**Background**

Ice builds up in a ridge along the boards of a hockey rink, where a ride-on resurfacer cannot reach. Staff cut it back with a walk-behind edger, at night and on foot. Rink operators want a driverless battery vehicle that mills this edge by itself. We expect to sell 20 a year.

**Goals**

- Mill a lane at least 600 mm wide in one lap, boards on the left, up to 4 mm deep.
- Cut to within 5 mm of the boards, on the straights and in corners of 8.5 m radius.
- Hold the cut to the rink's rotating levelling laser. It stands mid-rink, and its beam sweeps 780 mm above the ice.
- Travel at 1 m/s and turn within a 2 m radius, measured at the middle of the rear axle.
- Run 1.3 hours on a charge at a draw of 2.7 kW, from a 24 V supply.
- Let staff push a dead machine off the ice with its cutter raised.

**Constraints**

- Pass a 900 mm gate and its 15 mm sill; park in a bay 2.0 m long.
- Mass at most 200 kg.
- Work in meltwater and ice chips at down to -10 °C.
- Put a stop control at least 800 mm above the ice. Protective stops to ISO 13849-1, PL d. The cutter stands still within 8 s of a stop.
- Manufacturing cost under 30,000 euros each, and under 25,000 euros for all tooling together.
- We are a small builder of special machines, with our own assembly hall. Foundries, forges, plastics moulders and formers, printing bureaus, machine shops, sheet-metal and welding shops, gear cutters and electronics houses all take our orders.

The designer's answer:

**Getting knives to the boards**

The 5 mm gap settles the cutter. A horizontal drum this wide is carried at both ends, so it needs a bearing and a side wall beyond its last knife. With a 15 mm bearing and a 6 mm wall it misses by 21 mm. A flat disc on a vertical spindle needs no bearing outside its tips, so I take that. Tips at 346 mm radius cut 692 mm in one lap.

On the centre line such a disc would stay inside the flanks, which stand about 364 mm out. I put the spindle 102 mm to the left, so the tips reach 448 mm. A rubbing strip on the guard runs at 450 mm and keeps them 2 mm off the boards. It is white HDPE, because the guard's bare aluminium edge might mark them, and that edge stays 3 mm further in. Staff look at the strip before each run and change it before 1 mm has worn off, as the knives follow 2 mm behind it. They stand 1 mm outside the aluminium edge, so with the strip lost they would cut the boards. Before release that edge has to come out past the tips, yet stay behind the strip's face. In an 8.5 m corner the strip touches at the front end of its flat, and the gap grows to about 4 mm. The nose then clears the boards by about 1 cm.

Over the guard the machine is about 815 mm wide. The battery lies 140 mm to the right: 33 kg × 140 mm nearly balances an estimated 47 kg of cutter and carriage × 102 mm.

**Driving the disc**

A 2 kW motor at 2,500 rpm gives 7.6 N·m. Directly on the spindle it would run the tips at 91 m/s. A 2:1 toothed belt brings them to 45 m/s and gives 14.8 N·m after losses, or 43 N at the tips. If ice takes 3 J/cm³, which I have to test, 2 kW removes about 650 cm³/s. A 1 mm pass can then run near 0.9 m/s, and a 4 mm pass only near 0.2 m/s.

The disc is 12 mm aluminium plate, 640 mm across, with eight stainless holders and reversible carbide knives. A holder with its knife weighs about 0.17 kg, so it pulls outward with 0.17 × 0.309 × 131² = 0.9 kN. Two M6 screws carry that at about 22 MPa in shear, where even soft A2-50 stainless yields near 120.

The motor's 8 N·m brake gives 16 N·m at the disc. Disc, holders and knives have about 0.66 kg·m², so they stop in 0.66 × 131 / 16 = 5.4 s. Pulleys and rotor bring it to about 6 s.

**Keeping the disc level while it moves**

A 500 mm swinging arm would be cheap, but the last 5 mm of its travel tilts the disc by 0.57°, or 7 mm across the cut. So the carriage slides on two 20 mm profile rails, driven by a 16 × 5 ball screw. From 30 mm over the ice it goes 35 mm down and 15 mm up, which puts the knives 5 mm deep at most. The holders then still clear the ice by 0.5 mm.

The carriage weighs about 460 N. A 100 W servo gives 0.32 N·m; through a 2:1 belt and the screw that makes about 800 N before losses, and I rate the axis at 680 N. The servo's brake holds it. Shim rings between lift and frame set the disc level under its own weight.

**Wheels on ice**

Castors would swing round on reversing and kick the nose sideways, right beside the boards. I use two driven rear wheels and two steered front wheels, all studded. The front axle beam rocks 3° each way, so all four wheels stay loaded without springs, which would spoil the cutting height.

Each rear gear motor gives 25 N·m, or 303 N of thrust for the pair, and 727 N at the 60 N·m peak. With half of 160 kg on the front axle, its 130 mm radius wheels need about 414 N to climb a 15 mm sill. That takes a grip of 0.53 at the rear studs. At 75 rpm the 165 mm rolling radius gives 1.3 m/s.

The wheel runs 103 mm outside the frame plate, too far for a gearbox shaft. A separate half shaft in two 6205 bearings takes the load, and the gearbox only turns it. At 800 N on the wheel the outer bearing sees about 1.6 kN, of a static rating of 7.8 kN. The spindle uses the same turned housing with its bearings 60 mm apart instead of 29. One housing made 60 times a year serves the cost aim better than two designs.

A rack with 38 mm of travel each way turns the front wheels 39° inside and 33° outside. If both tyres scrub at a friction of 0.5, each kingpin sees 0.5 × 392 N × 65 mm = 12.7 N·m, and full lock needs about 9.4 N·m at the pinion. I rate the steering motor with its gearbox at 15.

**Power and stopping**

24 V × 150 Ah is 3,600 Wh, or 1.33 h at 2.7 kW. Lead-acid at 35 Wh/kg would weigh 103 kg and take the machine to 230 kg, so the pack is lithium iron phosphate.

Current passes a 200 A slow fuse, an isolator and a contactor in 35 mm² cable to a distribution block, which feeds five drives. A safety controller reads the stop button, a radio stop, three radars and two bumper switches. Any of them takes the torque off all drives, drops the contactor and cuts the brakes' own supply, so the coasting cutter cannot keep the wheel brakes open. The bumper has only 5 mm of travel. It catches a creeping contact; the radars must do the real stopping.

A 60 mm square mast answers two needs. It holds the laser receiver with its windows centred at 780 mm, and carries the stop button at 947 mm. Cables stay inside: the mast's leads run down its bore, the carriage is fed by a free arch, and nearly all leads end in a gasketed box over the rear axle.

**Making twenty a year**

The frame is stainless tube and laser-cut plate, TIG welded in a jig. That needs no casting patterns and stands meltwater without paint. Side rails and cross tubes are 80 mm deep, because the disc hangs far out to the left. Machined plates are mostly 12 mm aluminium, cut by laser and finished on the mill only at seats, mating edges and holes.

An injection mould for a 1.8 m shell would break the tooling limit alone. Hand-laid laminate needs little tooling but many hours a piece. I form the skin from 4 mm ABS over plugs. The nose is undercut, so the chin is formed separately, and a band behind the light strip and two straps lower down join it to the shell. Small guards and mounts are printed.

**Putting it together and getting back in**

The welded frame takes the rear drives, then the front axle on its pivot pin, then the lift. Panels, cutter, battery, control box and mast follow. The body is lowered over the mast, the bumper goes on, and the rear wheels come last. The body has no hatch. For major service it lifts off after its one plug and four mount screws are undone, which I accept for a clean, cheap skin.

For a dead machine, a latching lever at the tail frees both wheel brakes. A spanner on the screw's lower end slips the lift brake and raises the knives.

**Check against the brief**

- Lane and depth: missed. The lane is 692 mm wide and up to 5 mm deep at the boards, but the depth tapers to almost nothing at the inner edge, as described below.
- Gap to the boards: met by geometry with the lift as drawn, 2 mm on straights and about 4 mm in corners of the 5 mm allowed, but open with the tilting one. Steering accuracy and the rubbing strip's wear are to be tested.
- Laser: the windows, from 720 to 840 mm, lie at the beam's height. They face all four ways: without one in front, a laser ahead on the right would reach the right-hand window only at a slant, and with it the beam meets a window within 45° of square. Reception and height control are to be tested.
- Speed and turning: met, 1.3 m/s against 1 m/s, and about 1.64 m against 2 m.
- Run time: met only on nominal capacity, 1.33 h against 1.3 h. At -10 °C the pack loses more than the 2.5% to spare, so it is missed there until a larger or heated pack goes in. To be tested cold.
- 24 V supply: met, as the battery and all five drives are 24 V units.
- Dead machine: means provided; pushing effort to be tested.
- Gate and bay: met, about 815 mm wide for 900 mm and 1.8 m long for 2.0 m.
- Sill: clearance met, 22 mm at the body's lowest edge against the sill's 15 mm. The climb over the bare sill is missed on paper, as it takes a grip of 0.53 and my steering sum gives the tyres 0.5. So each machine comes with two loose HDPE ramps, 800 mm wide, one for each side of the sill: 15 mm over 150 mm is 1 in 10, and takes a grip of only about 0.1. With them the climb is met on paper. Staff must lay both, and take up the one on the ice before milling, as it lies in the knives' way. Grip is to be tested.
- Mass: open. The estimate is 160 kg, but a rough tally of pieces reaches 182 kg, which leaves 18 kg for the powered tilt and the change of pack, so the first machine gets weighed with both.
- Cold, meltwater and chips: to be tested.
- Stop control height: met, 947 mm where 800 mm is the least.
- PL d: the sensors and controller are rated for it; the whole circuit is to be validated.
- Cutter stop: about 6 s of the 8 s allowed by calculation, to be tested.
- Cost and tooling: not costed, so 30,000 and 25,000 euros both stay open until pieces, plugs and jig are quoted, tilt, ramps and change of pack included. Formed skins, the shared housing, laser-cut plate and bought drives serve them.

Two more weak spots remain. The left rear wheel runs in the freshly cut lane and the cutter cannot roll, so a 1 mm pass leaves a wedge of about as much, deepest at the boards. The ridge is there, but the brief asks for depth across the lane, so before release the lift needs a powered tilt that keeps the disc level. That adds mass and cost, and the frame's stiffness and the gap to the boards have to be worked out again with it. Whether it can sense level closely enough, above all in corners, is to be tested. I estimate frame modes near 15 and 28 Hz, either side of the spindle's 21 Hz, and they need a vibration test.

I have drawn neither the tilting lift, the ramps, the change of pack nor the new guard edge in the model that follows.

design.py (build123d, millimetres) builds the pieces and their assembly, and ends with product, the parts list, where each made piece names the folder of its shop programs. Its other words: bodies: what moves as one, the first standing still; joins: how the copies of a body hold; joints: a tree, each at 0 in the pose drawn; stops: copies that meet at the end of a range; loops: pins that close a linkage; couples: gears, screws, belts and cables; rolls: how it runs on the floor; cables: drawn only; order: each copy with the way it comes from, and how far; show: about six seconds of the product at work; along: threaded on before the wire is fixed; digs: goes into the ground; yearly: how many are made in a year; spec: the ratings, loads, sizes and flows of such a product; drives: what moves each axis; tools: tool points with their payload; unit: two parts of one bought reducer or screw; tolerances: datums, sizes and fits that matter, by piece. Part 1 of 5:

FILE: design.py
"""LENA, a driverless ice milling robot. x runs to its left, y to its tail, z up from the ice."""
import functools
import math

from build123d import *


# ---------------------------------------------------------------- main axes
FRONT_Y, REAR_Y = -585, 595  # axles
REAR_R, STUD = 165, 5  # rolling radius over the studs; how far they stand out
FRONT_R = 130  # the front wheels steer inside the closed flanks
CUT_X, CUT_Y = 102, 85  # the spindle
MAST_Y = -312

# ---------------------------------------------------------------- skin
# Half hoops that steer the lofted skin, from the nose to the tail
SKIN = [
    [(0, -859, 0), (60, -859, 0), (141, -854, 0), (221, -839, 0), (259, -821, 0), (277, -814, 0), (315, -786, 0), (335, -760, 0), (347, -742, 0), (352, -731, 0), (356, -723, 0)],
    [(0, -857, 125), (60, -858, 124), (141, -855, 124), (221, -843, 125), (262, -823, 124), (282, -817, 123), (319, -788, 115), (339, -756, 97), (350, -731, 69), (354, -719, 35), (358, -713, 0)],
    [(0, -878, 184), (60, -878, 184), (141, -875, 184), (226, -864, 184), (271, -843, 182), (292, -837, 181), (323, -791, 176), (340, -747, 159), (351, -717, 114), (357, -702, 60), (361, -697, 0)],
    [(0, -930, 254), (60, -929, 254), (140, -925, 254), (235, -914, 253), (279, -885, 253), (295, -876, 254), (316, -801, 250), (334, -731, 225), (349, -692, 166), (358, -677, 85), (363, -672, 0)],
    [(0, -928, 288), (60, -927, 288), (140, -923, 289), (232, -912, 290), (275, -883, 294), (291, -875, 297), (312, -797, 299), (329, -717, 278), (346, -667, 212), (357, -647, 106), (364, -642, 0)],
    [(0, -849, 344), (60, -849, 345), (141, -846, 345), (224, -839, 346), (269, -823, 365), (288, -819, 376), (316, -766, 367), (332, -690, 326), (347, -633, 244), (355, -613, 122), (363, -607, 0)],
    [(0, -729, 392), (61, -730, 393), (141, -728, 392), (224, -722, 395), (267, -709, 429), (285, -705, 444), (318, -676, 421), (335, -625, 351), (348, -584, 259), (354, -568, 127), (361, -562, 0)],
    [(0, -590, 417), (61, -590, 418), (141, -586, 415), (223, -582, 415), (267, -573, 444), (284, -570, 457), (317, -555, 432), (335, -524, 355), (346, -503, 259), (353, -493, 127), (359, -487, 0)],
    [(0, -485, 424), (61, -484, 424), (141, -471, 421), (222, -452, 417), (266, -433, 432), (284, -425, 439), (316, -414, 422), (328, -403, 351), (335, -393, 254), (340, -387, 127), (345, -387, 0)],
    [(0, -425, 437), (61, -420, 435), (127, -378, 417), (218, -332, 414), (263, -307, 418), (283, -300, 422), (313, -295, 413), (322, -297, 346), (326, -292, 254), (331, -292, 127), (336, -291, 0)],
    [(0, -314, 510), (61, -311, 505), (117, -300, 476), (213, -270, 471), (261, -251, 470), (282, -243, 471), (307, -227, 447), (318, -202, 365), (324, -191, 253), (329, -191, 127), (333, -191, 0)],
    [(0, -168, 560), (61, -166, 558), (132, -159, 555), (208, -139, 553), (251, -119, 549), (271, -110, 548), (295, -95, 514), (316, -70, 389), (323, -60, 253), (328, -60, 126), (332, -60, 0)],
    [(0, 23, 602), (60, 23, 601), (131, 28, 599), (202, 37, 597), (242, 47, 594), (260, 51, 593), (287, 56, 554), (313, 71, 403), (322, 81, 252), (327, 81, 126), (332, 81, 0)],
    [(0, 234, 609), (60, 234, 608), (130, 234, 605), (200, 234, 604), (238, 234, 599), (254, 233, 597), (283, 233, 555), (310, 243, 414), (321, 253, 258), (327, 252, 126), (332, 252, 0)],
    [(0, 405, 601), (60, 405, 602), (131, 406, 599), (201, 407, 595), (235, 403, 587), (249, 401, 582), (276, 391, 537), (304, 375, 426), (320, 375, 264), (330, 376, 127), (335, 378, 0)],
    [(0, 525, 567), (61, 526, 568), (132, 527, 567), (203, 524, 563), (236, 517, 555), (250, 515, 549), (294, 485, 509), (340, 449, 455), (352, 439, 276), (358, 436, 128), (363, 433, 0)],
    [(0, 654, 509), (61, 655, 511), (133, 655, 511), (205, 651, 507), (243, 645, 503), (260, 644, 502), (312, 625, 482), (349, 603, 433), (359, 595, 277), (364, 588, 128), (370, 586, 0)],
    [(0, 784, 427), (62, 785, 429), (134, 782, 429), (206, 774, 426), (246, 765, 423), (265, 763, 423), (315, 741, 407), (352, 715, 362), (362, 702, 247), (367, 695, 123), (371, 693, 0)],
    [(0, 853, 335), (62, 854, 336), (134, 852, 336), (206, 845, 334), (248, 834, 331), (268, 830, 330), (315, 804, 310), (350, 778, 268), (362, 767, 196), (367, 760, 98), (370, 756, 0)],
    [(0, 868, 182), (62, 869, 183), (133, 867, 183), (205, 861, 182), (250, 851, 180), (271, 847, 179), (317, 823, 164), (346, 799, 139), (356, 789, 103), (362, 783, 51), (366, 779, 0)],
    [(0, 875, 0), (61, 875, 0), (133, 874, 0), (204, 868, 0), (251, 857, 0), (272, 853, 0), (317, 830, 0), (343, 809, 0), (353, 798, 0), (358, 792, 0), (361, 788, 0)],
]
WALL = 4  # the shell is formed from ABS sheet, with 2 degrees of draft in the flanks
SEAM_Y, SEAM_FALL = -660, 42  # the undercut chin is formed apart; its seam runs behind the front covers, and from them down to the edge
STRIP_Z, STRIP_H, STRIP_PROUD, STRIP_END_R, STRIP_PLAY = 276, 14, 2, 8.5, 0.1
BAND_H, BAND_END, STRIP_LEAD = 54, -680, (-105, 6)  # the band that joins shell and chin behind the light strip; its hole for the strip's lead: x, diameter
GLUE_LINE = 0.2  # between the skin and what laps it from behind
STRAP, STRAP_ALONG = (44, 50), 142  # a strap behind the lower seam: along and across it; how far from the front cover's middle
# The lower edge of the body, as (y, z, corner radius): over the bumper, round the front cover, over the side opening, up to the tail
HEM = [(-950, 145, 0), (-808, 145, 60), (-745, 80, 150), (-696, 22, 25), (-545, 22, 200), (-440, 52, 200), (-345, 66, 70), (-178, 240, 70), (335, 228, 60), (380, 90, 15), (560, 90, 0), (660, 175, 0), (900, 175, 0)]
ARCH_R = 166
COVER_D, COVER_SKIRT, COVER_CROWN, COVER_WALL, COVER_R, COVER_DRAFT = 228, 12, 10, 2.7, 5, 1.5
COVER_BARB, BARB_LEAD = 0.7, (0.5, 60)  # the lead-in: how far inside the skirt it starts, degrees
BLANK_X, BLANK_Z, BLANK_LEAN, BLANK_PLAY = 339, 175, 2, 0.1  # the covers that stand for front wheels
MAST_HOLE = (68, -384, -277, 9)  # width, from y, to y, corner radius
AERIAL_X, AERIAL_Y, AERIAL_Z, AERIAL_D, AERIAL_H, AERIAL_HOLE = -85, 330, 600, 76, 8, 18
# The bumper's half hoops, from its underside to its top, as (x, z, distance ahead of BUMPER_Y); those of the underside leave out z
BUMPER_Y, BUMPER_END, BUMPER_Z, BUMPER_DRAFT, BUMPER_GAP, BUMPER_TRAVEL = -690, -725, 36, 3, 1, 5
BUMPER_UNDER = [[(0, 0), (100, 0), (200, 0), (280, 0), (322, 0), (340, 0), (349, 0)], [(0, 135), (100, 131), (195, 110), (270, 78), (320, 40), (343, 16), (353, 0)], [(0, 226), (105, 221), (205, 202), (292, 160), (336, 90), (350, 36), (356, 0)]]
BUMPER_OVER = [
    [(0, 72, 246), (105, 72, 240), (212, 72, 222), (300, 72, 180), (341, 72, 98), (351, 72, 38), (357, 72, 0)],
    [(0, 112, 212), (105, 112, 208), (205, 112, 195), (288, 110, 160), (332, 108, 95), (347, 106, 38), (355, 104, 0)],
    [(0, 150, 170), (105, 150, 170), (200, 150, 162), (275, 148, 134), (322, 145, 88), (342, 140, 38), (351, 135, 0)],
    [(0, 185, 140), (100, 185, 138), (195, 183, 128), (265, 180, 102), (310, 175, 65), (334, 168, 28), (345, 158, 0)],
    [(0, 200, 0), (100, 200, 0), (195, 198, 0), (262, 195, 0), (305, 189, 0), (326, 181, 0), (337, 171, 0)],
]
BUMPER_HOLES, BUMPER_PLATE_T = [(x, y) for x in (-70, 70) for y in (-778, -738)], 2
CUSHION, CUSHION_NUT = (20, 20, 2), (9.4, 7, 6)  # the bumper gives on four rubber mounts: diameter, height, end plates; their tapped bushes: diameter, height, thread
BUMPER_SWITCHES, SWITCH_HOLE, SWITCH_WINDOW, SWITCH_COVER = [(x, -758) for x in (-30, 30)], 12.5, 24, 2  # a push brings a window of the bumper's plate under each switch
MAST, MAST_WALL, MAST_R, MAST_TOP = 60, 3, 3, 902
BOOT = [(415, -458, -258, 88, 14), (470, -446, -258, 88, 14), (530, -372, -260, 84, 12), (548, -360, -262, 80, 10), (570, -353, -268, 75, 9), (600, -349, -274, 71, 8), (642, -346, -278, 68, 8)]  # z, from y, to y, width, corner radius
BOOT_PLAY, PLINTH_H, PLINTH_TOP = 1, 14, 532
PLINTH = [(46, -462, 14), (62, -352, 300), (53, -254, 16)]  # the collar round the boot's foot: its left half, as (x, y, corner radius)
DISPLAY, BEZEL = (52, 70, 16), (4, 2)  # in the boot's sloping face; the rib round it: width, height
BOOT_WAY = (16, -406, 54, 500)  # the way of the display's lead: width, from y, length, up to z
WINDOW, WINDOW_Z, PANE_PLAY = (22, 120, 5), 780, 0.2  # the laser receiver's windows: width, height, corner radius
WINDOW_WAYS = [(1, 0, 0), (0, 1, 0), (-1, 0, 0), (0, -1, 0)]  # the laser stands in the middle of the rink: ahead, abeam or astern on the right of a robot that laps the boards
CAP_T, CAP_SPIGOT, CAP_POCKET, CAP_PANEL, CAP_PLAY = 6, 12, 42, 4, 0.2
STOP_HOLE = 22.3  # IEC 60947-5-1 panel hole
RECEIVER, RECEIVER_CORNER = (53, 53, 160), 11  # it fills the bore, with a row of cells close behind each window; the stop button's lead passes one of its corners
MAST_SCREWS = [(x, MAST_TOP - 6) for x in (-12, 12)] + [(0, WINDOW_Z + z) for z in (-70, 70)]  # in the rear wall
MAST_BOLT_Z, MAST_OUTLET_Z = (285, 330), 385  # the leads leave by the rear wall
MAST_GAP, MAST_SLEEVE_HOLE = MAST + 1, 12.4  # between the cheeks, which clamp the sleeves; both leave room for the mast's coat

# ---------------------------------------------------------------- screws: coarse pitch and clearance hole
PITCH = {3: 0.5, 4: 0.7, 5: 0.8, 6: 1, 8: 1.25, 10: 1.5, 12: 1.75}
CLEAR = {3: 3.4, 4: 4.5, 5: 5.5, 6: 6.6, 8: 9, 10: 11}
CLINCH = {4: (5.4, 7.9, 2), 6: (8.7, 11, 4)}  # self-clinching nuts: hole, body, height
RIVET_NUT = (9, 12, 13, 6)  # M6, countersunk: hole, head, length as set, where its thread starts
WASHER = {5: (5.3, 15, 1), 6: (6.4, 18, 1.6), 8: (8.4, 16, 1.6), "axle": (12.5, 26, 5), "post": (8.4, 23, 4), "shim": (8.1, 14, 1), "shaft": (10.5, 34, 6), "lock": (10.7, 16.6, 2.5)}  # bore, outside, thickness
LIFT_DOWEL, ARM_DOWEL, DOWEL_L = 4, 5, 16  # ISO 2338
DOWEL_SLOT = (1, 0.03)  # the second dowel of each pair stands in a slot that points at the first: so much longer and wider than the dowel
SLOT_BAND = 0.015  # each flank of such a slot is finished within this

# ---------------------------------------------------------------- frame: bright stainless tube and plate, TIG welded
TUBE, TUBE_WALL, TUBE_R, PLATE, HEAVY = 30, 2, 3, 6, 8  # HEAVY: plates that are tapped M8
DEEP_TUBE, SPINE_H = 80, 50  # the depth of side rails and cross tubes, and of the spines: 100 N moves the leading knife by 0.3 mm
RAIL_X, RAIL_BOTTOM, RAIL_FROM, RAIL_TO = 285, 185, -410, 420
RAIL_Z, RAIL_TOP, CROSS_TOP = RAIL_BOTTOM + DEEP_TUBE / 2, RAIL_BOTTOM + DEEP_TUBE, RAIL_BOTTOM + TUBE  # spines, rear rails and tower stand on the cross tubes; a jack goes under these
CROSS_Z, SPINE_TOP, UPPER_Z, UPPER_TOP = CROSS_TOP - DEEP_TUBE / 2, CROSS_TOP + SPINE_H, CROSS_TOP + TUBE / 2, CROSS_TOP + TUBE
JOINT_PLATE = (40, 120, 3)  # it closes a cross tube's end and laps a side rail's wall
CROSS_Y, CROSS_L = (-385, -245, 337, 395), 2 * (RAIL_X - JOINT_PLATE[2]) - TUBE
MOUNT_Y, SILL_BOLT_Y, TRAY_BOLT_X = (-345, 403), (-200, 50, 300), (-235, -90)
SPINE_X, SPINE_FROM, SPINE_TO = MAST_GAP / 2 + PLATE + TUBE / 2, -806, CROSS_Y[1] + TUBE / 2
HUB_X = 210  # the outer face of a hub plate
BACK_X, BACK_FROM, BACK_TO = HUB_X - PLATE - TUBE / 2, CROSS_Y[2] - TUBE / 2, 810
TAIL_L, TAIL_BOLT_X = 2 * BACK_X - TUBE, (-130, 130)
TIE_Y, TIE_Z, TIE_L, PAN_BOLT_X = (REAR_Y - 85, REAR_Y + 85), 115, 2 * (HUB_X - PLATE), (-150, 150)
HUB_PLATE = (220, 95, 27)  # length, lower edge, the slot that the gear motor's shaft comes in by
TOW_EYE, TOW_EYE_AT = (24, 22), (BACK_TO + 15, 140)  # for towing and hoisting: hole, outer radius; y and z. The front sling goes through the window of the bumper's bracket
TOWER_X, TOWER_TOP, TOWER_BOLT_Z, TOWER_CAP_X = 45, 400, (255, 310, 365), (-14, 14)
SHIM = WASHER["shim"][2]  # a pack of shim rings lies on each screw between lift and tower; they are chosen to set the disc level under its own weight
CAP_Z = TOWER_TOP - SHIM - HEAVY
SLEEVE, SLEEVE_HOLE, WELD_SINK = (12, 1.5), 12.1, 15  # diameter and wall; it keeps a bolt from crushing a tube; on the uprights its welds are dressed flush
CHEEK = (80, 350)  # width, upper edge
BRACKET, BRACKET_WINDOW = (180, PLATE, 86), (100, 70, 185)  # the bumper's bracket: width, thickness, foot; its window: width, height, middle
RADAR, RADAR_Z, RADAR_SCREWS, RADAR_LEAD = (60, 44, 18), 120, 72, 12  # three radars look through the plastic skin: ahead, astern, and over the guard's mouth
RADAR_BRACKET, RADAR_BOLT_Y, RADAR_UP = (92, 18, 62), (20, 80), 38  # on the left rail: width, from its screws to its back, height; the radar's middle over the rail
MOUNT, MOUNT_OUT, MOUNT_RUBBER, INSERT = (50, 55), 332, 4, (7, 10)  # a shell mount's length and height; its reach; its rubber; its insert
SILL = (-300, 372, 88, 2, 24)  # from y, to y, lower edge, thickness, flanges
PAN = (470, 780, 6)  # from y, to y, thickness
PANEL, PANEL_Z, PANEL_HOLE, PANEL_SCREWS = (400, 100, 2, 24), 140, 32, 44  # the tail panel: width, lower edge, thickness, flange
PANEL_X = {"Isolator": -20, "Charging socket": 70, "Shell socket": -85, "Reset button": 135, "Brake release": -150}
TAIL_UNIT_X, TAIL_UNIT_Z = {"Radar": 0, "Stop receiver": 100}, 192  # on the panel's outside
SOCKET_FACE, SOCKET_THREAD, SHELL_PLUG = 14, (22, 10), (28, 24)  # diameters and lengths

# ---------------------------------------------------------------- bearing cartridge, with one housing for both rear wheels and the spindle; along its axis from the flange
B6205, B6004, B7001 = (25, 52, 15, 33.6), (20, 42, 12, 27), (12, 28, 8, 17.1)  # bore, outside, width, where the rings meet
SPIGOT_D, SPIGOT_H, FLANGE_D, FLANGE_T, BOLT_CIRCLE, HOUSING_D = 60, 2.5, 120, 10, 100, 68
HEAD_D, SOCKET_D, BEARING_AT, SPACER_L = 32, 42, 36, 14
SECOND_AT = BEARING_AT + B6205[2] + SPACER_L
SHOULDER_AT = SECOND_AT + B6205[2]
TOP_BEARING_AT, PRELOAD = 5, (35.5, 51.5, 0.6, 0.8)  # the spindle's bearings stand further apart, and a disc spring takes out their play: bore, outside, thickness, fitted height
SLEEVE_L = SECOND_AT - TOP_BEARING_AT - B6205[2]
SEAL, HOUSING_L = (HEAD_D, 47, 7), SHOULDER_AT + 9
CIRCLIP = (55, 2, 2.15, 4.7)  # DIN 472 52 x 2: groove, thickness, groove width, ring width
HUB_AT, HUB_BOSS, HUB_T, PILOT_D, PILOT_H = SHOULDER_AT + SPACER_L, (50, 10), 12, 40, 5
HUB_FACE = HUB_AT + HUB_BOSS[1] + HUB_T
SHAFT_END, JOURNAL_D, SEAT_D = HUB_FACE + PILOT_H - 2, 25.01, 24.97
KEY, KEY_DEEP, KEY_AT, HUB_KEYWAY = (8, 7, 20), 4, HUB_AT + 11, 15.8  # DIN 6885 A
GEAR_SHAFT, GEAR_KEY, SOCKET_DEEP = (19, 31), (6, 22, 2.5), 33  # the gear motor's shaft and its end; its key: width, length, height
RELEASE_LEVER, RELEASE_AT = (12, 16, 8), (46, 140)  # the hand release of its brake; how far over the axis, and behind the face
RIM_D, RIM_WALL, RIM_FROM, RIM_TO, RIM_WEB, RIM_LIP = 236, 5, 61, 140, 8, 4
TYRE_W, TYRE_SHOULDER, STUDS, STUD_D, STUD_ROW = 75, 12, 24, 9, 20
COVER_AT, PRY_NOTCH = RIM_TO - 9, (8, 11)  # a screwdriver gets behind the cover here: width, depth

# ---------------------------------------------------------------- front axle
KINGPIN_X, WHEEL_OFFSET, BEAM_W, BEAM_H, ROCK = 160, 65, 40, 50, 3
BUSH = (20, 23, 16.5, 30, 1.5)  # bore, outside, length, flange, flange thickness
PIN_D, PIN_FLANGE, PIN_SCREWS, LUG_PLAY = 19.95, (44, 5), 32, 0.5
PIVOT_Z = round(CROSS_TOP + TUBE_R - (BEAM_H / 2 + TUBE_R + (SPINE_X + TUBE / 2 - TUBE_R) * math.sin(math.radians(ROCK))) / math.cos(math.radians(ROCK)), 2)  # the beam rocks until it meets a spine
LUG_Y = BEAM_W / 2 + BUSH[4] + LUG_PLAY
BEAM_BOTTOM, THICK = PIVOT_Z - BEAM_H / 2, 12  # THICK: all machined aluminium plates
GUIDE15 = dict(width=15, height=15, waist=11, hole=4.5, head=7.5, sink=5.3, top=28, gap=4.3, block=(61.4, 39.4, 34), holes=(26, 26), screw=4, deep=5, length=136, screws=(-60, 0, 60))
GUIDE20 = dict(width=20, height=17.5, waist=14.6, hole=6, head=9.5, sink=8.5, top=30, gap=4.6, block=(77.5, 50.5, 44), holes=(36, 32), screw=5, deep=6, length=260, screws=(-120, -60, 0, 60, 120))
RACK_TRAVEL, RACK_T, RACK_BACK, RACK_GAPS = 38, 12, 19, 23
MODULE, PINION_TEETH, BACKLASH, PINION_W, PINION_HUB = 1.5, 22, 0.1, 14, (28, 12)
PINION_Y = 66.5  # behind the axle
RACK_PITCH_Y, RACK_L = PINION_Y - MODULE * PINION_TEETH / 2, 114
RACK_TOP = BEAM_BOTTOM - THICK - GUIDE15["top"]
RACK_BOTTOM = RACK_TOP - RACK_T
STEER_SHAFT, STEER_COLLAR, STEER_KEY = (16, 36), (20, 8), (5, 22, 2)  # 70 mm planetary gearbox; lengths are from its face
STEER_BODY, STEER_SPIGOT, STEER_CIRCLE = (70, 66), 52, 62
STEPPER, STEPPER_ENCODER = (57, 76), (48, 22)  # NEMA 23: square, length
CUP_D, CUP_PILOT, CUP_CIRCLE, CUP_FLOOR = 96, (76, 3), 86, 6  # the cup lowers the gearbox through the plate, so that its own shaft reaches the rack
CUP_DEEP = GUIDE15["top"] + (RACK_T + PINION_W) / 2 - PINION_W - PINION_HUB[1] - STEER_COLLAR[1]  # the gearbox's face under the plate
STEER_BOLTS = [(s * (RACK_TRAVEL + GUIDE15["block"][0] / 2 + 6.5), y) for s in (1, -1) for y in (-12, 12)]  # their heads stop the rack
RACK_EYE, ARM_EYE, ARM_SCREWS, ARM_DOWELS = (22, 36), (-21, 63), (-14, 14), [(-12, -12), (12, -12)]  # the dowels carry the steering torque
KNUCKLE_D, KNUCKLE_FLATS, STUB_D, COLLAR_D = 44, 36, 16, 26
KNUCKLE_LOW, KNUCKLE_HIGH = RACK_BOTTOM + HEAVY - FRONT_R, BEAM_BOTTOM - BUSH[4] - FRONT_R  # about the axle
CLIP20 = (19, 1.2, 1.3, 2.6)  # DIN 471 20 x 1.2
CLIP_AT = KNUCKLE_HIGH + BEAM_H + 2 * BUSH[4] + 0.2
FRONT_HUB, FRONT_RIM_D, FRONT_W = 60, 180, 70
FRONT_HUB_AT = WHEEL_OFFSET - FRONT_HUB / 2 - KNUCKLE_FLATS / 2  # along the stub axle
BALL_W, ROD_END_L, ROD_END_THREAD, TIE_ROD_L = 12, 36, 16, 75
BALL_Z = RACK_BOTTOM - WASHER[8][2] - BALL_W / 2

# ---------------------------------------------------------------- cutter; places are measured from the spindle
TIP_Z, TIP_R, KNIVES = 30, 346, 8  # the knives as they stand raised
LIFT_RANGE = (-35, 15)  # down to 5 mm into the ice
GUARD_R, GUARD_Z, GUARD_T, GUARD_HOLE = 350, 97, 6, 74  # the plate bears a man's step
GUARD_FLAT = TIP_R + 2  # where the guard's rubbing strip runs along the boards
RUB_STRIP, RUB_PROUD, RUB_SCREWS = (24, 140, 5), 3, [(GUARD_FLAT - 14, y) for y in (-50, 0, 50)]  # the strip: width, length, thickness; how far it stands out over the plate's edge
GUARD_RIM, GUARD_RIM_ARC = (6, 40, GUARD_Z + GUARD_T), 287  # thickness, lower and upper edge; degrees. It is closed all round but for the mouth toward the boards
SKIRT_R = GUARD_R + GUARD_RIM[0]
SKIRT, SKIRT_ARC, SKIRT_MIDDLE = (4, 35, 94), 299, -169.5  # thickness, lower and upper edge; degrees
SKIRT_SCREW_Z, SKIRT_SCREW_ANGLES = 79, [8.8 * k for k in range(-15, 16)]
EDGE_BREAK = 0.4  # on what is too large to tumble: the guard's plate and rim, the disc and its pilot, and the sill
DISC_D, HOLDER, HOLDER_R, SLOT_DEEP, HOLDER_SCREW_R, HOLDER_SINK = 640, (68, 20, 15), 275, 2.5, (285, 305), 7.5
CARBIDE, CARBIDE_BEVEL, CARBIDE_PROUD, REBATE = (21, 5.5), 30, 5.5, 1  # the holders clear the ice in the deepest cut; the rebate's shoulder keeps a knife from turning
CARBIDE_HOLE, KNIFE_SCREW = 7, (6, 16, 10.5)  # the screw's cone centres the knife: thread, length, head
DISC_TOP = TIP_Z + CARBIDE_PROUD + HOLDER[2] - SLOT_DEEP + THICK
DECK_Z = DISC_TOP + HUB_FACE
DECK_TOP, DECK_W, DECK_FRONT = DECK_Z + THICK, 200, -265
SPACER_TUBE = (20, 5)
GUARD_POSTS, GUARD_POST_L = [(s * x, y) for s in (1, -1) for x, y in ((62, -180), (70, 130))], DECK_Z - GUARD_Z - GUARD_T
CUT_BELT = dict(pitch=5, teeth=(72, 36), centres=180.2, width=25, inside=0.57, back=1.2, groove=1.7, face=27, flange=2.5)  # HTD 5M, 635 long
PULLEY_AT, PULLEY_L = -20, 32
PULLEY_KEY_AT = PULLEY_AT - PULLEY_L / 2 + 1
MOTOR_Y, MOTOR_PLATE = -CUT_BELT["centres"], (190, -95, 82)  # width, front and rear edge
MOTOR_SLIDE, JACK_SCREW = (-3, 10), (6, 30)  # the plate slides back to take the belt, and two screws jack it forward against the front posts
MOTOR_POSTS, MOTOR_POST_D, MOTOR_POST_L, POST_SPIGOT = [(x, y) for x in (-80, 80) for y in (-65, 65)], 24, 45, (14, 11)
MOTOR_FACE = DECK_TOP + MOTOR_POST_L + THICK
MOTOR_HUB, MOTOR_HUB_SCREW = MOTOR_FACE - (DECK_Z - PULLEY_AT + PULLEY_L), 6  # the pulley's hub butts on the shaft's shoulder
IEC90 = dict(flange=140, spigot=95, circle=115, shaft=24, length=50, key=40)  # IEC 60072, face B14; the shaft's shoulder lies in the face
TERMINAL_BOX, TERMINAL_BOX_AT = (40, 64, 56), (82, 0, 150)
FENCE, FENCE_SCREWS, FENCE_WALL, BOSS_D = (63, 38, 42), [(-64, -50), (64, -50), (-50, 50), (50, 50)], 3, 14  # round the belt: inner radii at spindle and motor, height
LID_FRONT = MOTOR_Y + MOTOR_PLATE[2] + 3  # fence and lid end close behind the motor plate, and come off before it is slid back
SHROUD, SHROUD_SCREWS, SHROUD_EAR = (52, 10, MOTOR_POST_L - 2), [(x, y) for x in (-63, 63) for y in (-25, 25)], 6  # round the motor's pulley: inner half width, inner radius, height

# ---------------------------------------------------------------- lift; x from the spindle
SCREW_Y, GUIDE_X, BLOCK_Z, GUIDE_Z = 150, 62, (225, 315), 270
GUIDE_SEAT, SEAT_PLAY = 1, 0.1  # rails and blocks lie in milled seats
LIFT_PLATE_Y = CROSS_Y[2] - TUBE / 2 - SHIM - THICK - CUT_Y  # front faces
GUIDE_GAP = GUIDE20["top"] - 2 * GUIDE_SEAT
SADDLE_Y = LIFT_PLATE_Y - GUIDE_GAP - THICK
DECK_DOWEL_X, HEAD_DOWEL_X = (-GUIDE_X, GUIDE_X), (-30, 30)  # with the seats and the two pilots they put the screw in line with its nut
LIFT_PLATE, SADDLE = (220, 120), (167, 350)  # width and lower edge; lower and upper edge
GUSSET_X, GUSSET, GUSSET_Y, GUSSET_Z, DECK_SCREW_X = (DECK_W - THICK) / 2, (250, 155), (-40, 50, 150), (230, 310), (-25, 0, 25)
BUFFER, BUFFER_Z, STOP_POST = (20, 28, 18), 290, (36, 25)  # the buffer: bore, outside, length; its post's foot: diameter, length
LIMIT_X, LIMIT_GAP, OVERRUN = 94, 2, 2  # the saddle's upper edge trips a switch so far ahead of the buffer: it leaves the lower one, and covers the upper
LIMIT_Z = (SADDLE[1] + LIFT_RANGE[0] + OVERRUN, SADDLE[1] + LIFT_RANGE[1] - OVERRUN)
NUT = dict(body=28, length=50, flange=48, thick=10, flats=40, circle=38, angles=(0, 45, 135, 180, 225, 315))
THRUST = dict(flange=58, thick=8, body=38, length=20, circle=46, neck=24, pilot=2)  # its flange is piloted in the head plate
THRUST_Z = TOWER_TOP + THRUST["pilot"]
SCREW_D, LEAD, SCREW_FOOT, SCREW_SHOULDER = 16, 5, 129, THRUST_Z - 2 * B7001[2]
SCREW_HEXAGON = (13, 8)  # under the thread: a spanner, through the left opening, slips the brake and raises the knives of a dead robot
LIFT_BELT = dict(pitch=3, teeth=(60, 30), centres=147.8, width=9, inside=0.38, back=0.8, groove=1.1, face=10.3, flange=1.2)  # HTD 3M, 432 long
LIFT_PULLEY_Z, LIFT_PULLEY_HUB, SERVO_SLIDE = TOWER_TOP + THICK + 1, 7.5, 3
SERVO_Y, SERVO_CIRCLE, SERVO_SPIGOT, HEAD_PLATE, HEAD_SCREW_X = SCREW_Y + LIFT_BELT["centres"], 46, 30, (110, 116, 328), (-45, 45)
SERVO_TURN, SERVO_PLUG = 45, (18, 10, 18, 24)  # it stands corner-on, so that both its screws lie beside the belt; its plug, and how far that is off the axis
HOOD, HOOD_SCREWS = (33, 28), [(-41, 190), (41, 190)]  # over the belt: inner radius, height

# ---------------------------------------------------------------- battery and control box
BATTERY, BATTERY_X, TERMINAL = (238, 500, 220), -140, (80, 210, 12)  # the terminals: x each way, y, height
TRAY_W, TRAY_L, TRAY_Z, TRAY_SIDE, SHEET = 252, CROSS_Y[2] - CROSS_Y[1] - TUBE, 128, 45, 3
BATTERY_Y, BATTERY_TOP, ROD_Y, CLAMP_BAR = (CROSS_Y[1] + CROSS_Y[2]) / 2, TRAY_Z + SHEET + BATTERY[2], 259, (30, 546, 8)
BATTERY_ROD_L = 245
BOX, BOX_Y, BOX_BOLT_Y, LID_T, LID_DROP = (470, 350, 120), 615, (455, 775), 2, (34, 20)
CORNER_BAR, GASKET, LID_GAP = 8, (10, 4, 1), 2.7  # a bar is welded into each corner; the lid's foam: width, thickness, how far in from the walls' outside; the walls squeeze it by a third
FLOOR_Z, LID_HALF, LID_SCREWS = UPPER_TOP + SHEET, BOX[0] / 2 + LID_T + 0.1, [(y, BOX[2] - 18) for y in (-120, 120)]
GROMMET, GROMMET_Z = (30, 24, 34, 2), 325  # hole, bore, flange, flange thickness
WALL_GROMMETS, FLOOR_GROMMETS = (-195, -150, -60, 60, 172, 210), ((-30, REAR_Y), (30, REAR_Y), (-20, 715), (-20, 755), (-70, 670), (70, 665))
# Bought units on the floor of the box: length, width, height, and their places
UNITS = {
    "Main fuse": ((80, 36, 36), [(-120, 497)]),
    "Control fuse": ((30, 22, 24), [(-20, 459)]),
    "Charge relay": ((30, 22, 28), [(-105, 459)]),
    "Contactor": ((56, 50, 58), [(-20, 497)]),
    "Spindle drive": ((150, 70, 55), [(127, 500)]),
    "Bus block": ((110, 28, 24), [(0, 560)]),
    "Servo drive": ((96, 56, 30), [(155, 585), (-155, 585), (155, 660), (-155, 660)]),
    "Converter": ((64, 50, 30), [(0, 660)]),
    "Computer": ((110, 70, 38), [(-106, 740)]),
    "Safety controller": ((70, 70, 60), [(178, 731)]),
}
EAR, LEDGE = (12, 3), (14, 18)  # a unit's fixing ears; its row of terminals
BOARD, BOARD_AT, BOARD_HOLES, STANDOFF_L = (120, 80, 1.6), (68, 738), [(x, y) for x in (-55, 55) for y in (-35, 35)], 10
BOARD_Z, PLUG_H, HOLE_IN_BOARD = UPPER_TOP + STANDOFF_L, 7, 3.2
BOARD_PLUGS = {"supply": (-40, -33), "stop": (-24, -33), "coil": (-8, -33), "light": (8, -33), "low": (24, -33), "high": (40, -33), "CAN": (-40, 33)}
SONAR, SONAR_Z, SONAR_BRACKET = (18, 64), 152, (36, 30, 52)  # diameter and length; width, leg on the rail, hanging leg
SONAR_Y, SONAR_OUT = SILL_BOLT_Y[::2], SONAR_BRACKET[1] - TUBE / 2 + 2


# ================================================================ features that many pieces share
X, Y, Z = (1, 0, 0), (0, 1, 0), (0, 0, 1)
UP, DOWN = (Align.CENTER, Align.CENTER, Align.MIN), (Align.CENTER, Align.CENTER, Align.MAX)


def facing(at, way, x=None):
    """A place whose z points that way."""
    return Location(Plane(at, x_dir=x, z_dir=way))


def bolt_circle(d, at=(0, 0), angles=(45, 135, 225, 315)):
    return [(at[0] + d / 2 * math.cos(math.radians(a)), at[1] + d / 2 * math.sin(math.radians(a))) for a in angles]


def rounded_outline(corners, plane=Plane.XY):
    """A sketch through (u, v, radius) corners."""
    with BuildSketch(plane) as sketch:
        Polygon(*[c[:2] for c in corners], align=None)
        for u, v, radius in corners:
            if radius:
                fillet(sketch.vertices().sort_by_distance((u, v, 0))[0], radius)
    return sketch.sketch


def both_sides(half):
    """The corners of an outline that is symmetric about v, from those of its right half."""
    return half + [(-u, v, r) for u, v, r in half[::-1]]


def holes(places, d, reach=None):
    """Through holes; a thread is drawn at its major diameter."""
    with Locations(*places):
        Hole(d / 2) if reach is None else Cylinder(d / 2, 2 * reach, mode=Mode.SUBTRACT)


def capsule(first, second, apart):
    """The outline round two circles of these radii; the second lies so far along y."""
    lean = math.copysign(math.asin((first - second) / abs(apart)), apart)
    left, right = [[(s * r * math.cos(lean), y + r * math.sin(lean)) for r, y in ((first, 0), (second, apart))] for s in (1, -1)]
    with BuildSketch() as outline:
        with BuildLine():
            Line(*left), Line(*right)
            ThreePointArc(left[0], (0, -math.copysign(first, apart)), right[0])
            ThreePointArc(left[1], (0, apart + math.copysign(second, apart)), right[1])
        make_face()
    return outline.sketch


def blind_threads(places, d, depth):
    """Tapped holes that go in along -z of their places, with the core drilled three pitches on."""
    with Locations(*places):
        Cylinder(d / 2, depth, align=DOWN, mode=Mode.SUBTRACT)
        Cylinder(round(d - PITCH[d], 1) / 2, depth + 3 * PITCH[d], align=DOWN, mode=Mode.SUBTRACT)


def dowel_holes(places, d):
    """Reamed holes that go in along -z of their places, for half a dowel; they end in the drill's point."""
    depth = DOWEL_L / 2 + 1
    with Locations(*places):
        add(turned([(0, 0), (d, 0), (d, -depth), (0, -depth - 0.3 * d)]), mode=Mode.SUBTRACT)


def dowel_slot(d):
    """Its length and width."""
    return [d + more for more in DOWEL_SLOT]


def hole_and_slot(places, d, thickness):
    """Through a plate that goes onto two dowels in a row along x: the hole locates it, and the slot keeps it from turning."""
    holes(places[:1], d)
    with BuildSketch() as slot:
        with Locations(places[1]):
            SlotOverall(*dowel_slot(d))
    extrude(slot.sketch, amount=thickness, mode=Mode.SUBTRACT)


def chamfered(profile):
    """The corners of a turned profile of (diameter, z) or (diameter, z, chamfer), as (radius, z)."""
    points, out = [Vector(p[0] / 2, p[1]) for p in profile], []
    for k, corner in enumerate(profile):
        here, neighbours = points[k], (points[k - 1], points[(k + 1) % len(points)])
        out += [here + (other - here).normalized() * corner[2] for other in neighbours] if corner[2:] and corner[2] else [here]
    return [(round(p.X, 4), round(p.Y, 4)) for p in out]


def turn(profile, mode=Mode.ADD):
    """Revolves a profile about z."""
    with BuildSketch(Plane.XZ) as section:
        Polygon(*chamfered(profile), align=None)
    revolve(section.sketch, axis=Axis.Z, mode=mode)


def turned(profile):
    with BuildPart() as piece:
        turn(profile)
    return piece.part


def ring(bore, outside, length, edge=0.5):
    return [(bore, 0, edge), (outside, 0, edge), (outside, length, edge), (bore, length, edge)]


def fold(corners, thickness, plane, width, bend=1):
    """Bent sheet: its outer face runs through the corners, the metal lies to the left of them, and each bend has so many thicknesses as its inner radius."""
    points = [Vector(c) for c in corners]
    lefts = [Vector(-(b - a).Y, (b - a).X).normalized() for a, b in zip(points, points[1:])]
    inner = [p + (a + b) * (thickness / (1 + a.dot(b))) for p, a, b in zip(points, lefts[:1] + lefts, lefts + lefts[-1:])]
    bends = [0] + [thickness] * (len(points) - 2) + [0]
    section = [(p.X, p.Y, (bend + 1) * r) for p, r in zip(points, bends)] + [(p.X, p.Y, bend * r) for p, r in zip(inner, bends)][::-1]
    extrude(rounded_outline(section, plane), amount=width / 2, both=True)


def keyway(z, length, width, floor, mode=Mode.SUBTRACT, height=10):
    """A round-ended key seat along z on the +x side, or the key itself."""
    with BuildSketch(Plane.YZ.offset(floor)) as seat:
        with Locations((0, z)):
            SlotOverall(length, width, rotation=90)
    extrude(seat.sketch, amount=height, mode=mode)


def broach(width, to):
    Box(to, width, 600, align=(Align.MIN, Align.CENTER, Align.CENTER), mode=Mode.SUBTRACT)


# ================================================================ skin
def faired(points, steps=3):
    """Points along the smooth curve (a cubic B-spline) that the given ones steer; it starts and ends on them."""
    p = [points[0] * 2 - points[1], *points, points[-1] * 2 - points[-2]]
    shares = [((1 - t) ** 3, 3 * t ** 3 - 6 * t * t + 4, 1 + 3 * t * (1 + t - t * t), t ** 3) for t in (k / steps for k in range(steps))]
    return [sum((q * (w / 6) for q, w in zip(p[i:i + 4], share)), Vector()) for i in range(len(points) - 1) for share in shares] + [points[-1]]


def hoops_of(rows, depth, steps=3):
    """Closely spaced hoops through a dome that stands on z = 0, sunk into it by depth."""
    coarse = [faired([Vector(-x, y, z) for x, y, z in row[:0:-1]] + [Vector(p) for p in row], steps) for row in rows]
    grid = list(zip(*(faired(line, steps) for line in zip(*coarse))))

    def outward(i, j):
        a, b = min(max(i, 1), len(grid) - 2), min(max(j, 1), len(grid[0]) - 2)
        n = (grid[a][b + 1] - grid[a][b - 1]).cross(grid[a + 1][b] - grid[a - 1][b])
        return (n if (a, b) == (i, j) else Vector(n.X, n.Y, 0)).normalized()

    return [[p - outward(i, j) * depth for j, p in enumerate(row)] for i, row in enumerate(grid)]


def lofted(hoops):
    return Shell.make_loft([Wire([Edge.make_spline(hoop, parameters=list(range(len(hoop))))]) for hoop in hoops]).face()


def closed(*faces):
    """The solid under one dome, or the wall between two."""
    return Solid(Shell([*faces, Face(faces[0].outer_wire(), [f.outer_wire() for f in faces[1:]])]))


@functools.cache
def skin(depth=0):
    return lofted(hoops_of(SKIN, depth))


@functools.cache
def bumper_skin(depth=0):
    under = [[(x, BUMPER_Z + d * math.tan(math.radians(BUMPER_DRAFT)), d) for x, d in row] for row in BUMPER_UNDER]
    return lofted(hoops_of(under + BUMPER_OVER, depth, 5))


def under_hem(drop=0, ahead=0):
    return rounded_outline([(HEM[0][0], -40, 0), (HEM[-1][0], -40, 0), *[(y - ahead, z - drop, r) for y, z, r in HEM[::-1]]], Plane.YZ)


def over_bumper():
    """The bumper's outline from the side; it keeps its travel from the chin."""
    return under_hem(BUMPER_GAP, BUMPER_TRAVEL)


def nose_opening(top=STRIP_Z + STRIP_H / 2, radius=STRIP_END_R):
    fall = math.tan(math.radians(SEAM_FALL))
    return rounded_outline([(HEM[0][0], 0, 0), (FRONT_Y - BLANK_Z / fall, 0, 0), (SEAM_Y, BLANK_Z - (FRONT_Y - SEAM_Y) * fall, 0), (SEAM_Y, top, radius), (HEM[0][0], top, 0)], Plane.YZ)


def blank_seat():
    with BuildSketch(Plane.YZ) as seat:
        with Locations((FRONT_Y, BLANK_Z)):
            Circle(COVER_D / 2 + BLANK_PLAY)
    return seat.sketch


def make_shell():
    with BuildPart() as shell:
        add(closed(skin(), skin(WALL)))
        with BuildSketch(Plane.YZ) as arch:
            with Locations((REAR_Y, REAR_R)):
                Circle(ARCH_R)
        for opening in (under_hem(), nose_opening(), blank_seat(), arch.sketch):
            extrude(opening, amount=400, both=True, mode=Mode.SUBTRACT)
        with BuildSketch(Plane.XY.offset(400)):
            width, front, back, radius = MAST_HOLE
            with Locations((0, (front + back) / 2)):
                RectangleRounded(width, back - front, radius)
            with Locations((AERIAL_X, AERIAL_Y)):
                Circle(AERIAL_HOLE / 2)
        extrude(amount=300, mode=Mode.SUBTRACT)
    return shell.part


def chin_outline():
    return nose_opening(STRIP_Z - STRIP_H / 2 - STRIP_PLAY, 0) - under_hem() - blank_seat()


def make_chin():
    outline = chin_outline()
    with BuildPart() as chin:
        add(closed(skin(), skin(WALL)))
        extrude(outline, amount=400, both=True, mode=Mode.INTERSECT)
    return chin.part


def lining():
    """A second wall close behind the skin."""
    return closed(skin(WALL + GLUE_LINE), skin(2 * WALL + GLUE_LINE))


def make_nose_band():
    """It laps shell and chin from behind, and is the floor of the light strip's groove."""
    with BuildPart() as band:
        add(lining())
        with Locations((0, BAND_END, STRIP_Z)):
            Box(800, 400, BAND_H, align=(Align.CENTER, Align.MAX, Align.CENTER), mode=Mode.INTERSECT)
        holes([facing((STRIP_LEAD[0], BAND_END, STRIP_Z), Y)], STRIP_LEAD[1], 400)
    return band.part


def seam_strap(side):
    """It laps shell and chin behind their seam under a front cover."""
    with BuildPart() as strap:
        add(lining())
        with BuildSketch(Plane.YZ):
            with Locations(Pos(FRONT_Y, BLANK_Z) * Rot(0, 0, SEAM_FALL) * Pos(-STRAP_ALONG, 0)):
                RectangleRounded(*STRAP, 5)
        extrude(amount=side * 400, mode=Mode.INTERSECT)
    return strap.part


def make_left_strap():
    return seam_strap(1)


def make_right_strap():
    return seam_strap(-1)


def make_light_strip():
    """Flat LED strip, stuck round the nose on the band; it carries nothing, and peels off when it fails."""
    def course(depth):
        columns = list(zip(*hoops_of(SKIN, depth)[:30]))
        crossing = [next((a + (b - a) * ((STRIP_Z - a.Z) / (b.Z - a.Z)) for a, b in zip(line, line[1:]) if a.Z < STRIP_Z <= b.Z), None) for line in columns]
        return [(p.X, p.Y) for p in crossing if p is not None]

    with BuildPart() as strip:
        with BuildSketch(Plane.XY.offset(STRIP_Z)):
            with BuildLine():
                face, back = course(-STRIP_PROUD), course(3 * WALL)
                Spline(*face), Spline(*back), Line(face[0], back[0]), Line(face[-1], back[-1])
            make_face()
        extrude(amount=STRIP_H / 2, both=True)
        extrude(nose_opening(), amount=400, both=True, mode=Mode.INTERSECT)
        extrude(blank_seat(), amount=400, both=True, mode=Mode.SUBTRACT)
        add(closed(skin(WALL)), mode=Mode.SUBTRACT)
    return strip.part


def bumper_seat(x, y):
    """A place on the bumper's flat underside; z points into the bumper."""
    return Pos(x, y, BUMPER_Z + (BUMPER_Y - y) * math.tan(math.radians(BUMPER_DRAFT))) * Rot(-BUMPER_DRAFT, 0, 0)


def make_bumper():
    with BuildPart() as bumper:
        with Locations(Plane.XZ.offset(-BUMPER_Y)):
            add(closed(bumper_skin(), bumper_skin(WALL)))
        extrude(over_bumper(), amount=400, both=True, mode=Mode.INTERSECT)
        with Locations((0, BUMPER_END, 0)):
            Box(800, 100, 600, align=(Align.CENTER, Align.MIN, Align.CENTER), mode=Mode.SUBTRACT)
        with Locations(*[bumper_seat(*at) for at in BUMPER_HOLES]):
            Cylinder(3.5, 4 * WALL, mode=Mode.SUBTRACT)
    return bumper.part


def cover_dome(depth=0, foot=0):
    """The solid under a wheel cover's face, sunk into it by depth."""
    top, shoulder = COVER_SKIRT + COVER_CROWN - depth, COVER_SKIRT - depth * (1 - 4 * COVER_CROWN / COVER_D)
    r_foot, r = [COVER_D / 2 - depth - z * math.tan(math.radians(COVER_DRAFT)) for z in (foot, shoulder)]
    with BuildPart() as dome:
        with BuildSketch(Plane.XZ):
            with BuildLine():
                Polyline((0, top), (0, foot), (r_foot, foot), (r, shoulder))
                TangentArc((0, top), (r, shoulder), tangent=(1, 0))
            make_face()
        revolve(axis=Axis.Z)
        fillet(dome.edges().filter_by(Plane.XY).sort_by(Axis.Z)[-1], COVER_R - depth)
    return dome.part


def make_wheel_blank():
    outside, inside = cover_dome(), cover_dome(COVER_WALL)
    with BuildPart() as cover:
        add(outside)
        add(inside, mode=Mode.SUBTRACT)
    return cover.part


def make_wheel_cover():
    """The blank, with a barb that snaps into the rim."""
    r, outside, inside = COVER_D / 2, cover_dome(), cover_dome(COVER_WALL)
    with BuildPart() as cover:
        add(outside)
        Cylinder(r + COVER_BARB, COVER_WALL, align=UP)
        add(inside, mode=Mode.SUBTRACT)
        with BuildSketch(Plane.XZ):
            Polygon((r - BARB_LEAD[0], 0), (r + 2, 0), (r + 2, (2 + BARB_LEAD[0]) * math.tan(math.radians(BARB_LEAD[1]))), align=None)
        revolve(axis=Axis.Z, mode=Mode.SUBTRACT)
    return cover.part


def display_seat():
    (z0, y0, *_), (z1, y1, *_) = BOOT[1:3]
    return Pos(0, (y0 + y1) / 2, (z0 + z1) / 2) * Rot(math.degrees(math.atan2(z1 - z0, y1 - y0)), 0, 0)


def make_mast_boot():
    with BuildPart() as plinth:
        extrude(rounded_outline(both_sides(PLINTH), Plane.XY.offset(PLINTH_TOP)), amount=-200, dir=Z)
        add(Pos(0, 0, PLINTH_H) * closed(skin()), mode=Mode.INTERSECT)
    with BuildPart() as boot:
        for z, front, back, width, radius in BOOT:
            with BuildSketch(Plane.XY.offset(z)):
                with Locations((0, (front + back) / 2)):
                    RectangleRounded(width, back - front, radius)
        loft(ruled=True)
        add(plinth.part)
        with BuildSketch(Plane(display_seat())):
            RectangleRounded(DISPLAY[0] + 2 * BEZEL[0], DISPLAY[1] + 2 * BEZEL[0], 4 + BEZEL[0])
        extrude(amount=BEZEL[1], both=True)
        with BuildSketch(Plane.XY.offset(400)):
            with Locations((0, MAST_Y)):
                RectangleRounded(MAST + 2 * BOOT_PLAY, MAST + 2 * BOOT_PLAY, MAST_R + BOOT_PLAY)
        extrude(amount=300, mode=Mode.SUBTRACT)
        with BuildSketch(Plane(display_seat())):
            RectangleRounded(DISPLAY[0] + 0.4, DISPLAY[1] + 0.4, 4.2)
        extrude(amount=DISPLAY[2], both=True, mode=Mode.SUBTRACT)
        with Locations((0, BOOT_WAY[1], BOOT_WAY[3])):
            Box(BOOT_WAY[0], BOOT_WAY[2], 100, align=(Align.CENTER, Align.MIN, Align.MAX), mode=Mode.SUBTRACT)
        add(closed(skin()), mode=Mode.SUBTRACT)
    return boot.part


def make_display():
    with BuildPart() as display:
        with BuildSketch():
            RectangleRounded(DISPLAY[0], DISPLAY[1], 4)
        extrude(amount=-DISPLAY[2])
        chamfer(display.edges().group_by(Axis.Z)[-1], 1)
    return display.part


def make_aerial():
    """A flat radio aerial whose foam base follows the roof."""
    with BuildPart() as aerial:
        with Locations((AERIAL_X, AERIAL_Y, AERIAL_Z + AERIAL_H)):
            Cylinder(AERIAL_D / 2, 3 * AERIAL_H, align=DOWN)
        fillet(aerial.edges().group_by(Axis.Z)[-1], 3)
        add(closed(skin()), mode=Mode.SUBTRACT)
    return aerial.part


def shell_mount(y, side):
    """A block that is glued into the flank and sits on a side rail."""
    inner, foot = RAIL_X - TUBE / 2, RAIL_TOP + MOUNT_RUBBER
    with BuildPart() as mount:
        extrude(rounded_outline([(inner, foot, 0), (MOUNT_OUT, foot, 0), (MOUNT_OUT, foot + MOUNT[1], 0), (inner + 38, foot + MOUNT[1], 0), (inner, foot + 20, 4)], Plane.XZ.offset(-y)), amount=MOUNT[0] / 2, both=True)
        add(closed(skin(WALL)), mode=Mode.INTERSECT)
        with Locations((RAIL_X, y, foot)):
            Cylinder(INSERT[0] / 2, INSERT[1] + 7, align=UP, mode=Mode.SUBTRACT)
        if side < 0:
            mirror(about=Plane.YZ, mode=Mode.REPLACE)
    return mount.part


def make_front_left_mount():
    return shell_mount(MOUNT_Y[0], 1)


def make_front_right_mount():
    return shell_mount(MOUNT_Y[0], -1)


def make_rear_left_mount():
    return shell_mount(MOUNT_Y[1], 1)


def make_rear_right_mount():
    return shell_mount(MOUNT_Y[1], -1)


def make_mount_rubber():
    with BuildPart() as rubber:
        with BuildSketch():
            RectangleRounded(24, 30, 4)
            Circle(4, mode=Mode.SUBTRACT)
        extrude(amount=MOUNT_RUBBER)
    return rubber.part


# ================================================================ frame
def tube(length, along, seats=(), depth=TUBE):
    """Tube about its middle; seats are those of rivet nuts, as the places along it and the way that their wall faces."""
    width, height = (depth, TUBE) if along == Y else (TUBE, depth)
    with BuildPart() as piece:
        with BuildSketch(Plane((0, 0, 0), x_dir=(along[2], along[0], along[1]), z_dir=along)):
            RectangleRounded(width, height, TUBE_R)
            RectangleRounded(width - 2 * TUBE_WALL, height - 2 * TUBE_WALL, TUBE_R - TUBE_WALL, mode=Mode.SUBTRACT)
        extrude(amount=length / 2, both=True)
        for places, wall in seats:
            with Locations(*[facing(Vector(along) * at + Vector(wall) * (depth if wall[2] else TUBE) / 2, wall) for at in places]):
                CounterSinkHole(RIVET_NUT[0] / 2, RIVET_NUT[1] / 2, 2 * TUBE_WALL, 90)
    return piece.part


RAIL_Y, SPINE_Y, BACK_Y, UPRIGHT_Z = (RAIL_FROM + RAIL_TO) / 2, (SPINE_FROM + SPINE_TO) / 2, (BACK_FROM + BACK_TO) / 2, (CROSS_TOP + CAP_Z) / 2  # the middles of the tubes


def make_side_rail():
    """The right one; turned over it is the left one."""
    blank = tube(RAIL_TO - RAIL_FROM, Y, [([y - RAIL_Y for y in SILL_BOLT_Y], Z), ([y - RAIL_Y for y in RADAR_BOLT_Y], (0, 0, -1))], DEEP_TUBE)
    with BuildPart() as rail:
        add(blank)
        holes([(0, y - RAIL_Y) for y in MOUNT_Y], CLEAR[6])
    return rail.part


def make_cross_tube():
    return tube(CROSS_L, X, depth=DEEP_TUBE)


def make_tray_tube():
    return tube(CROSS_L, X, [(TRAY_BOLT_X, Y)], DEEP_TUBE)


def make_joint_plate():
    """Its lower edge lies on y = 0."""
    with BuildPart() as plate:
        with BuildSketch():
            RectangleRounded(*JOINT_PLATE[:2], 5, align=(Align.CENTER, Align.MIN))
        extrude(amount=JOINT_PLATE[2])
    return plate.part

def make_spine():
    return tube(SPINE_TO - SPINE_FROM, Y, depth=SPINE_H)


def make_rear_rail():
    return tube(BACK_TO - BACK_FROM, Y, [([y - BACK_Y for y in BOX_BOLT_Y], Z)])


def make_tail_tube():
    return tube(TAIL_L, X, [(TAIL_BOLT_X, Y)])


def make_tie_tube():
    return tube(TIE_L, X, [(PAN_BOLT_X, (0, 0, -1))])


def make_upright():
    blank = tube(CAP_Z - CROSS_TOP, Z)
    with BuildPart() as upright:
        add(blank)
        with Locations(*[facing((0, s * TUBE / 2, z - UPRIGHT_Z), (0, s, 0)) for s in (1, -1) for z in TOWER_BOLT_Z]):
            CounterSinkHole(SLEEVE_HOLE / 2, WELD_SINK / 2, TUBE / 2, 90)
    return upright.part


def make_sleeve():
    return turned(ring(SLEEVE[0] - 2 * SLEEVE[1], SLEEVE[0], TUBE, 0))


def make_mast_sleeve():
    return turned(ring(SLEEVE[0] - 2 * SLEEVE[1], SLEEVE[0], MAST_GAP, 0))


def make_hub_plate():
    """About the axle; its upper edge lies 8 under the rail's, which leaves a land for the weld."""
    half, low, high = HUB_PLATE[0] / 2, HUB_PLATE[1] - REAR_R, UPPER_TOP - 8 - REAR_R
    with BuildPart() as plate:
        extrude(rounded_outline(both_sides([(half, low, 6), (half, high, 6)])), amount=PLATE, dir=Z)
        holes([(0, 0)], SPIGOT_D)
        holes(bolt_circle(BOLT_CIRCLE), CLEAR[8])
        Box(HUB_PLATE[2], -low, 3 * PLATE, align=(Align.CENTER, Align.MAX, Align.CENTER), mode=Mode.SUBTRACT)
    return plate.part


def make_tow_lug():
    """About its eye: x runs to the tail, y up to the side of a rear rail."""
    (hole, radius), end, top = TOW_EYE, BACK_TO - TOW_EYE_AT[0], UPPER_TOP - 8 - TOW_EYE_AT[1]
    with BuildPart() as lug:
        extrude(rounded_outline([(radius, -radius, radius - 1), (radius, radius, 30), (end - 5, top, 6), (end - 75, top, 6), (end - 75, top - radius, 10), (-radius, -radius, 20)]), amount=PLATE, dir=Z)
        holes([(0, 0)], hole)
    return lug.part


def make_pivot_lug():
    half, top = SPINE_X + TUBE / 2 - TUBE_R, CROSS_TOP - PIVOT_Z
    with BuildPart() as lug:
        extrude(rounded_outline(both_sides([(24, -21, 10), (half, top - 12, 5), (half, top, 0)])), amount=PLATE, dir=Z)
        holes([(0, 0)], BUSH[0])
        holes(bolt_circle(PIN_SCREWS, angles=(0, 180)), 5)
    return lug.part


def make_mast_cheek():
    with BuildPart() as cheek:
        extrude(rounded_outline(both_sides([(CHEEK[0] / 2, 0, 3), (CHEEK[0] / 2, SPINE_H + 10, 20), (22, CHEEK[1] - CROSS_TOP, 10)])), amount=PLATE, dir=Z)
        holes([(0, z - CROSS_TOP) for z in MAST_BOLT_Z], CLEAR[8])
    return cheek.part


def make_tower_gusset():
    foot = CROSS_Y[3] - CROSS_Y[2] + 10
    with BuildPart() as gusset:
        extrude(rounded_outline([(-8, 0, 0), (foot, 0, 0), (foot, 14, 5), (14, 160, 5), (-8, 160, 3)]), amount=PLATE, dir=Z)
    return gusset.part


def make_tower_cap():
    with BuildPart() as cap:
        with BuildSketch():
            RectangleRounded(2 * TOWER_X + TUBE + 10, TUBE, 3)
        extrude(amount=HEAVY)
        holes([(x, 0) for x in TOWER_CAP_X], 8)
    return cap.part


def over_bumper_floor(y, height):
    """A corner of a sheet that lies so high over the bumper's underside, as (y, z)."""
    slope = math.tan(math.radians(BUMPER_DRAFT))
    return y, BUMPER_Z + (BUMPER_Y - y) * slope + height * math.hypot(1, slope)


BRACKET_Y, CUSHION_AT = SPINE_FROM - BRACKET[1], WALL + BUMPER_PLATE_T  # the bracket's front; the rubber mounts' feet over the bumper's underside
FOOT_AT = CUSHION_AT + CUSHION[1]


def radar_holes(at, screw):
    """For the lead and the two screws of a radar that stands on that place."""
    holes([at], RADAR_LEAD, 10)
    holes([at * Pos(x, y) for x, y in bolt_circle(RADAR_SCREWS, angles=(0, 180))], screw, 10)


def make_bumper_bracket():
    width, thickness, foot = BRACKET
    with BuildPart() as bracket:
        fold([(BRACKET_Y, SPINE_TOP + 5), *[over_bumper_floor(y, FOOT_AT) for y in (BRACKET_Y, BRACKET_Y + foot)]], thickness, Plane.YZ, width, bend=2)
        holes([bumper_seat(*at) * Pos(0, 0, FOOT_AT) for at in BUMPER_HOLES], CLEAR[6], 10)
        holes([bumper_seat(*at) * Pos(0, 0, FOOT_AT) for at in BUMPER_SWITCHES], SWITCH_HOLE, 10)
        radar_holes(facing((0, BRACKET_Y, RADAR_Z), Y, X), 4)
        with BuildSketch(Plane.XZ.offset(-SPINE_FROM)):
            with Locations((0, BRACKET_WINDOW[2])):
                RectangleRounded(*BRACKET_WINDOW[:2], 20)
        extrude(amount=thickness, mode=Mode.SUBTRACT)
    return bracket.part


def make_bumper_plate():
    """It is glued on the bumper's floor; at the end of the travel its flange meets the bracket."""
    front, back = BRACKET_Y - BUMPER_TRAVEL - BUMPER_PLATE_T, BRACKET_Y + BRACKET[2]
    with BuildPart() as plate:
        fold([(front, RADAR_Z - RADAR[1] / 2 - 3), *[over_bumper_floor(y, WALL) for y in (front, back)]], BUMPER_PLATE_T, Plane.YZ, BRACKET[0])
        holes([bumper_seat(*at) for at in BUMPER_HOLES], 7, 10)
        with BuildSketch(*[Plane(bumper_seat(*at)) for at in BUMPER_SWITCHES]):
            with Locations((0, -SWITCH_COVER - SWITCH_WINDOW / 2)):
                RectangleRounded(SWITCH_WINDOW, SWITCH_WINDOW, 2)
        extrude(amount=10, mode=Mode.SUBTRACT)
    return plate.part


def make_cushion_plate():
    """An end plate of a rubber mount, with its closed bush."""
    (d, _, plate), (bush, high, deep) = CUSHION, CUSHION_NUT
    return turned([(6, 0), (d - 0.6, 0), (d - 0.6, plate), (bush, plate), (bush, high), (0, high), (0, deep), (6, deep)])


def make_cushion():
    (d, height, plate), (bush, high, _) = CUSHION, CUSHION_NUT
    half = [(0, high), (bush, high), (bush, plate), (d, plate)]
    return turned(half + [(across, height - z) for across, z in half[::-1]])


def make_radar_bracket():
    """About the middle of its screws on the left rail."""
    width, back, height = RADAR_BRACKET
    with BuildPart() as bracket:
        fold([(-back, height), (-back, 0), (TUBE / 2 - TUBE_R, 0)], SHEET, Plane.XZ, width)
        holes([(0, y - sum(RADAR_BOLT_Y) / 2, 0) for y in RADAR_BOLT_Y], CLEAR[6], 5)
        radar_holes(facing((-back, 0, RADAR_UP), X, Y), CLINCH[4][0])
    return bracket.part
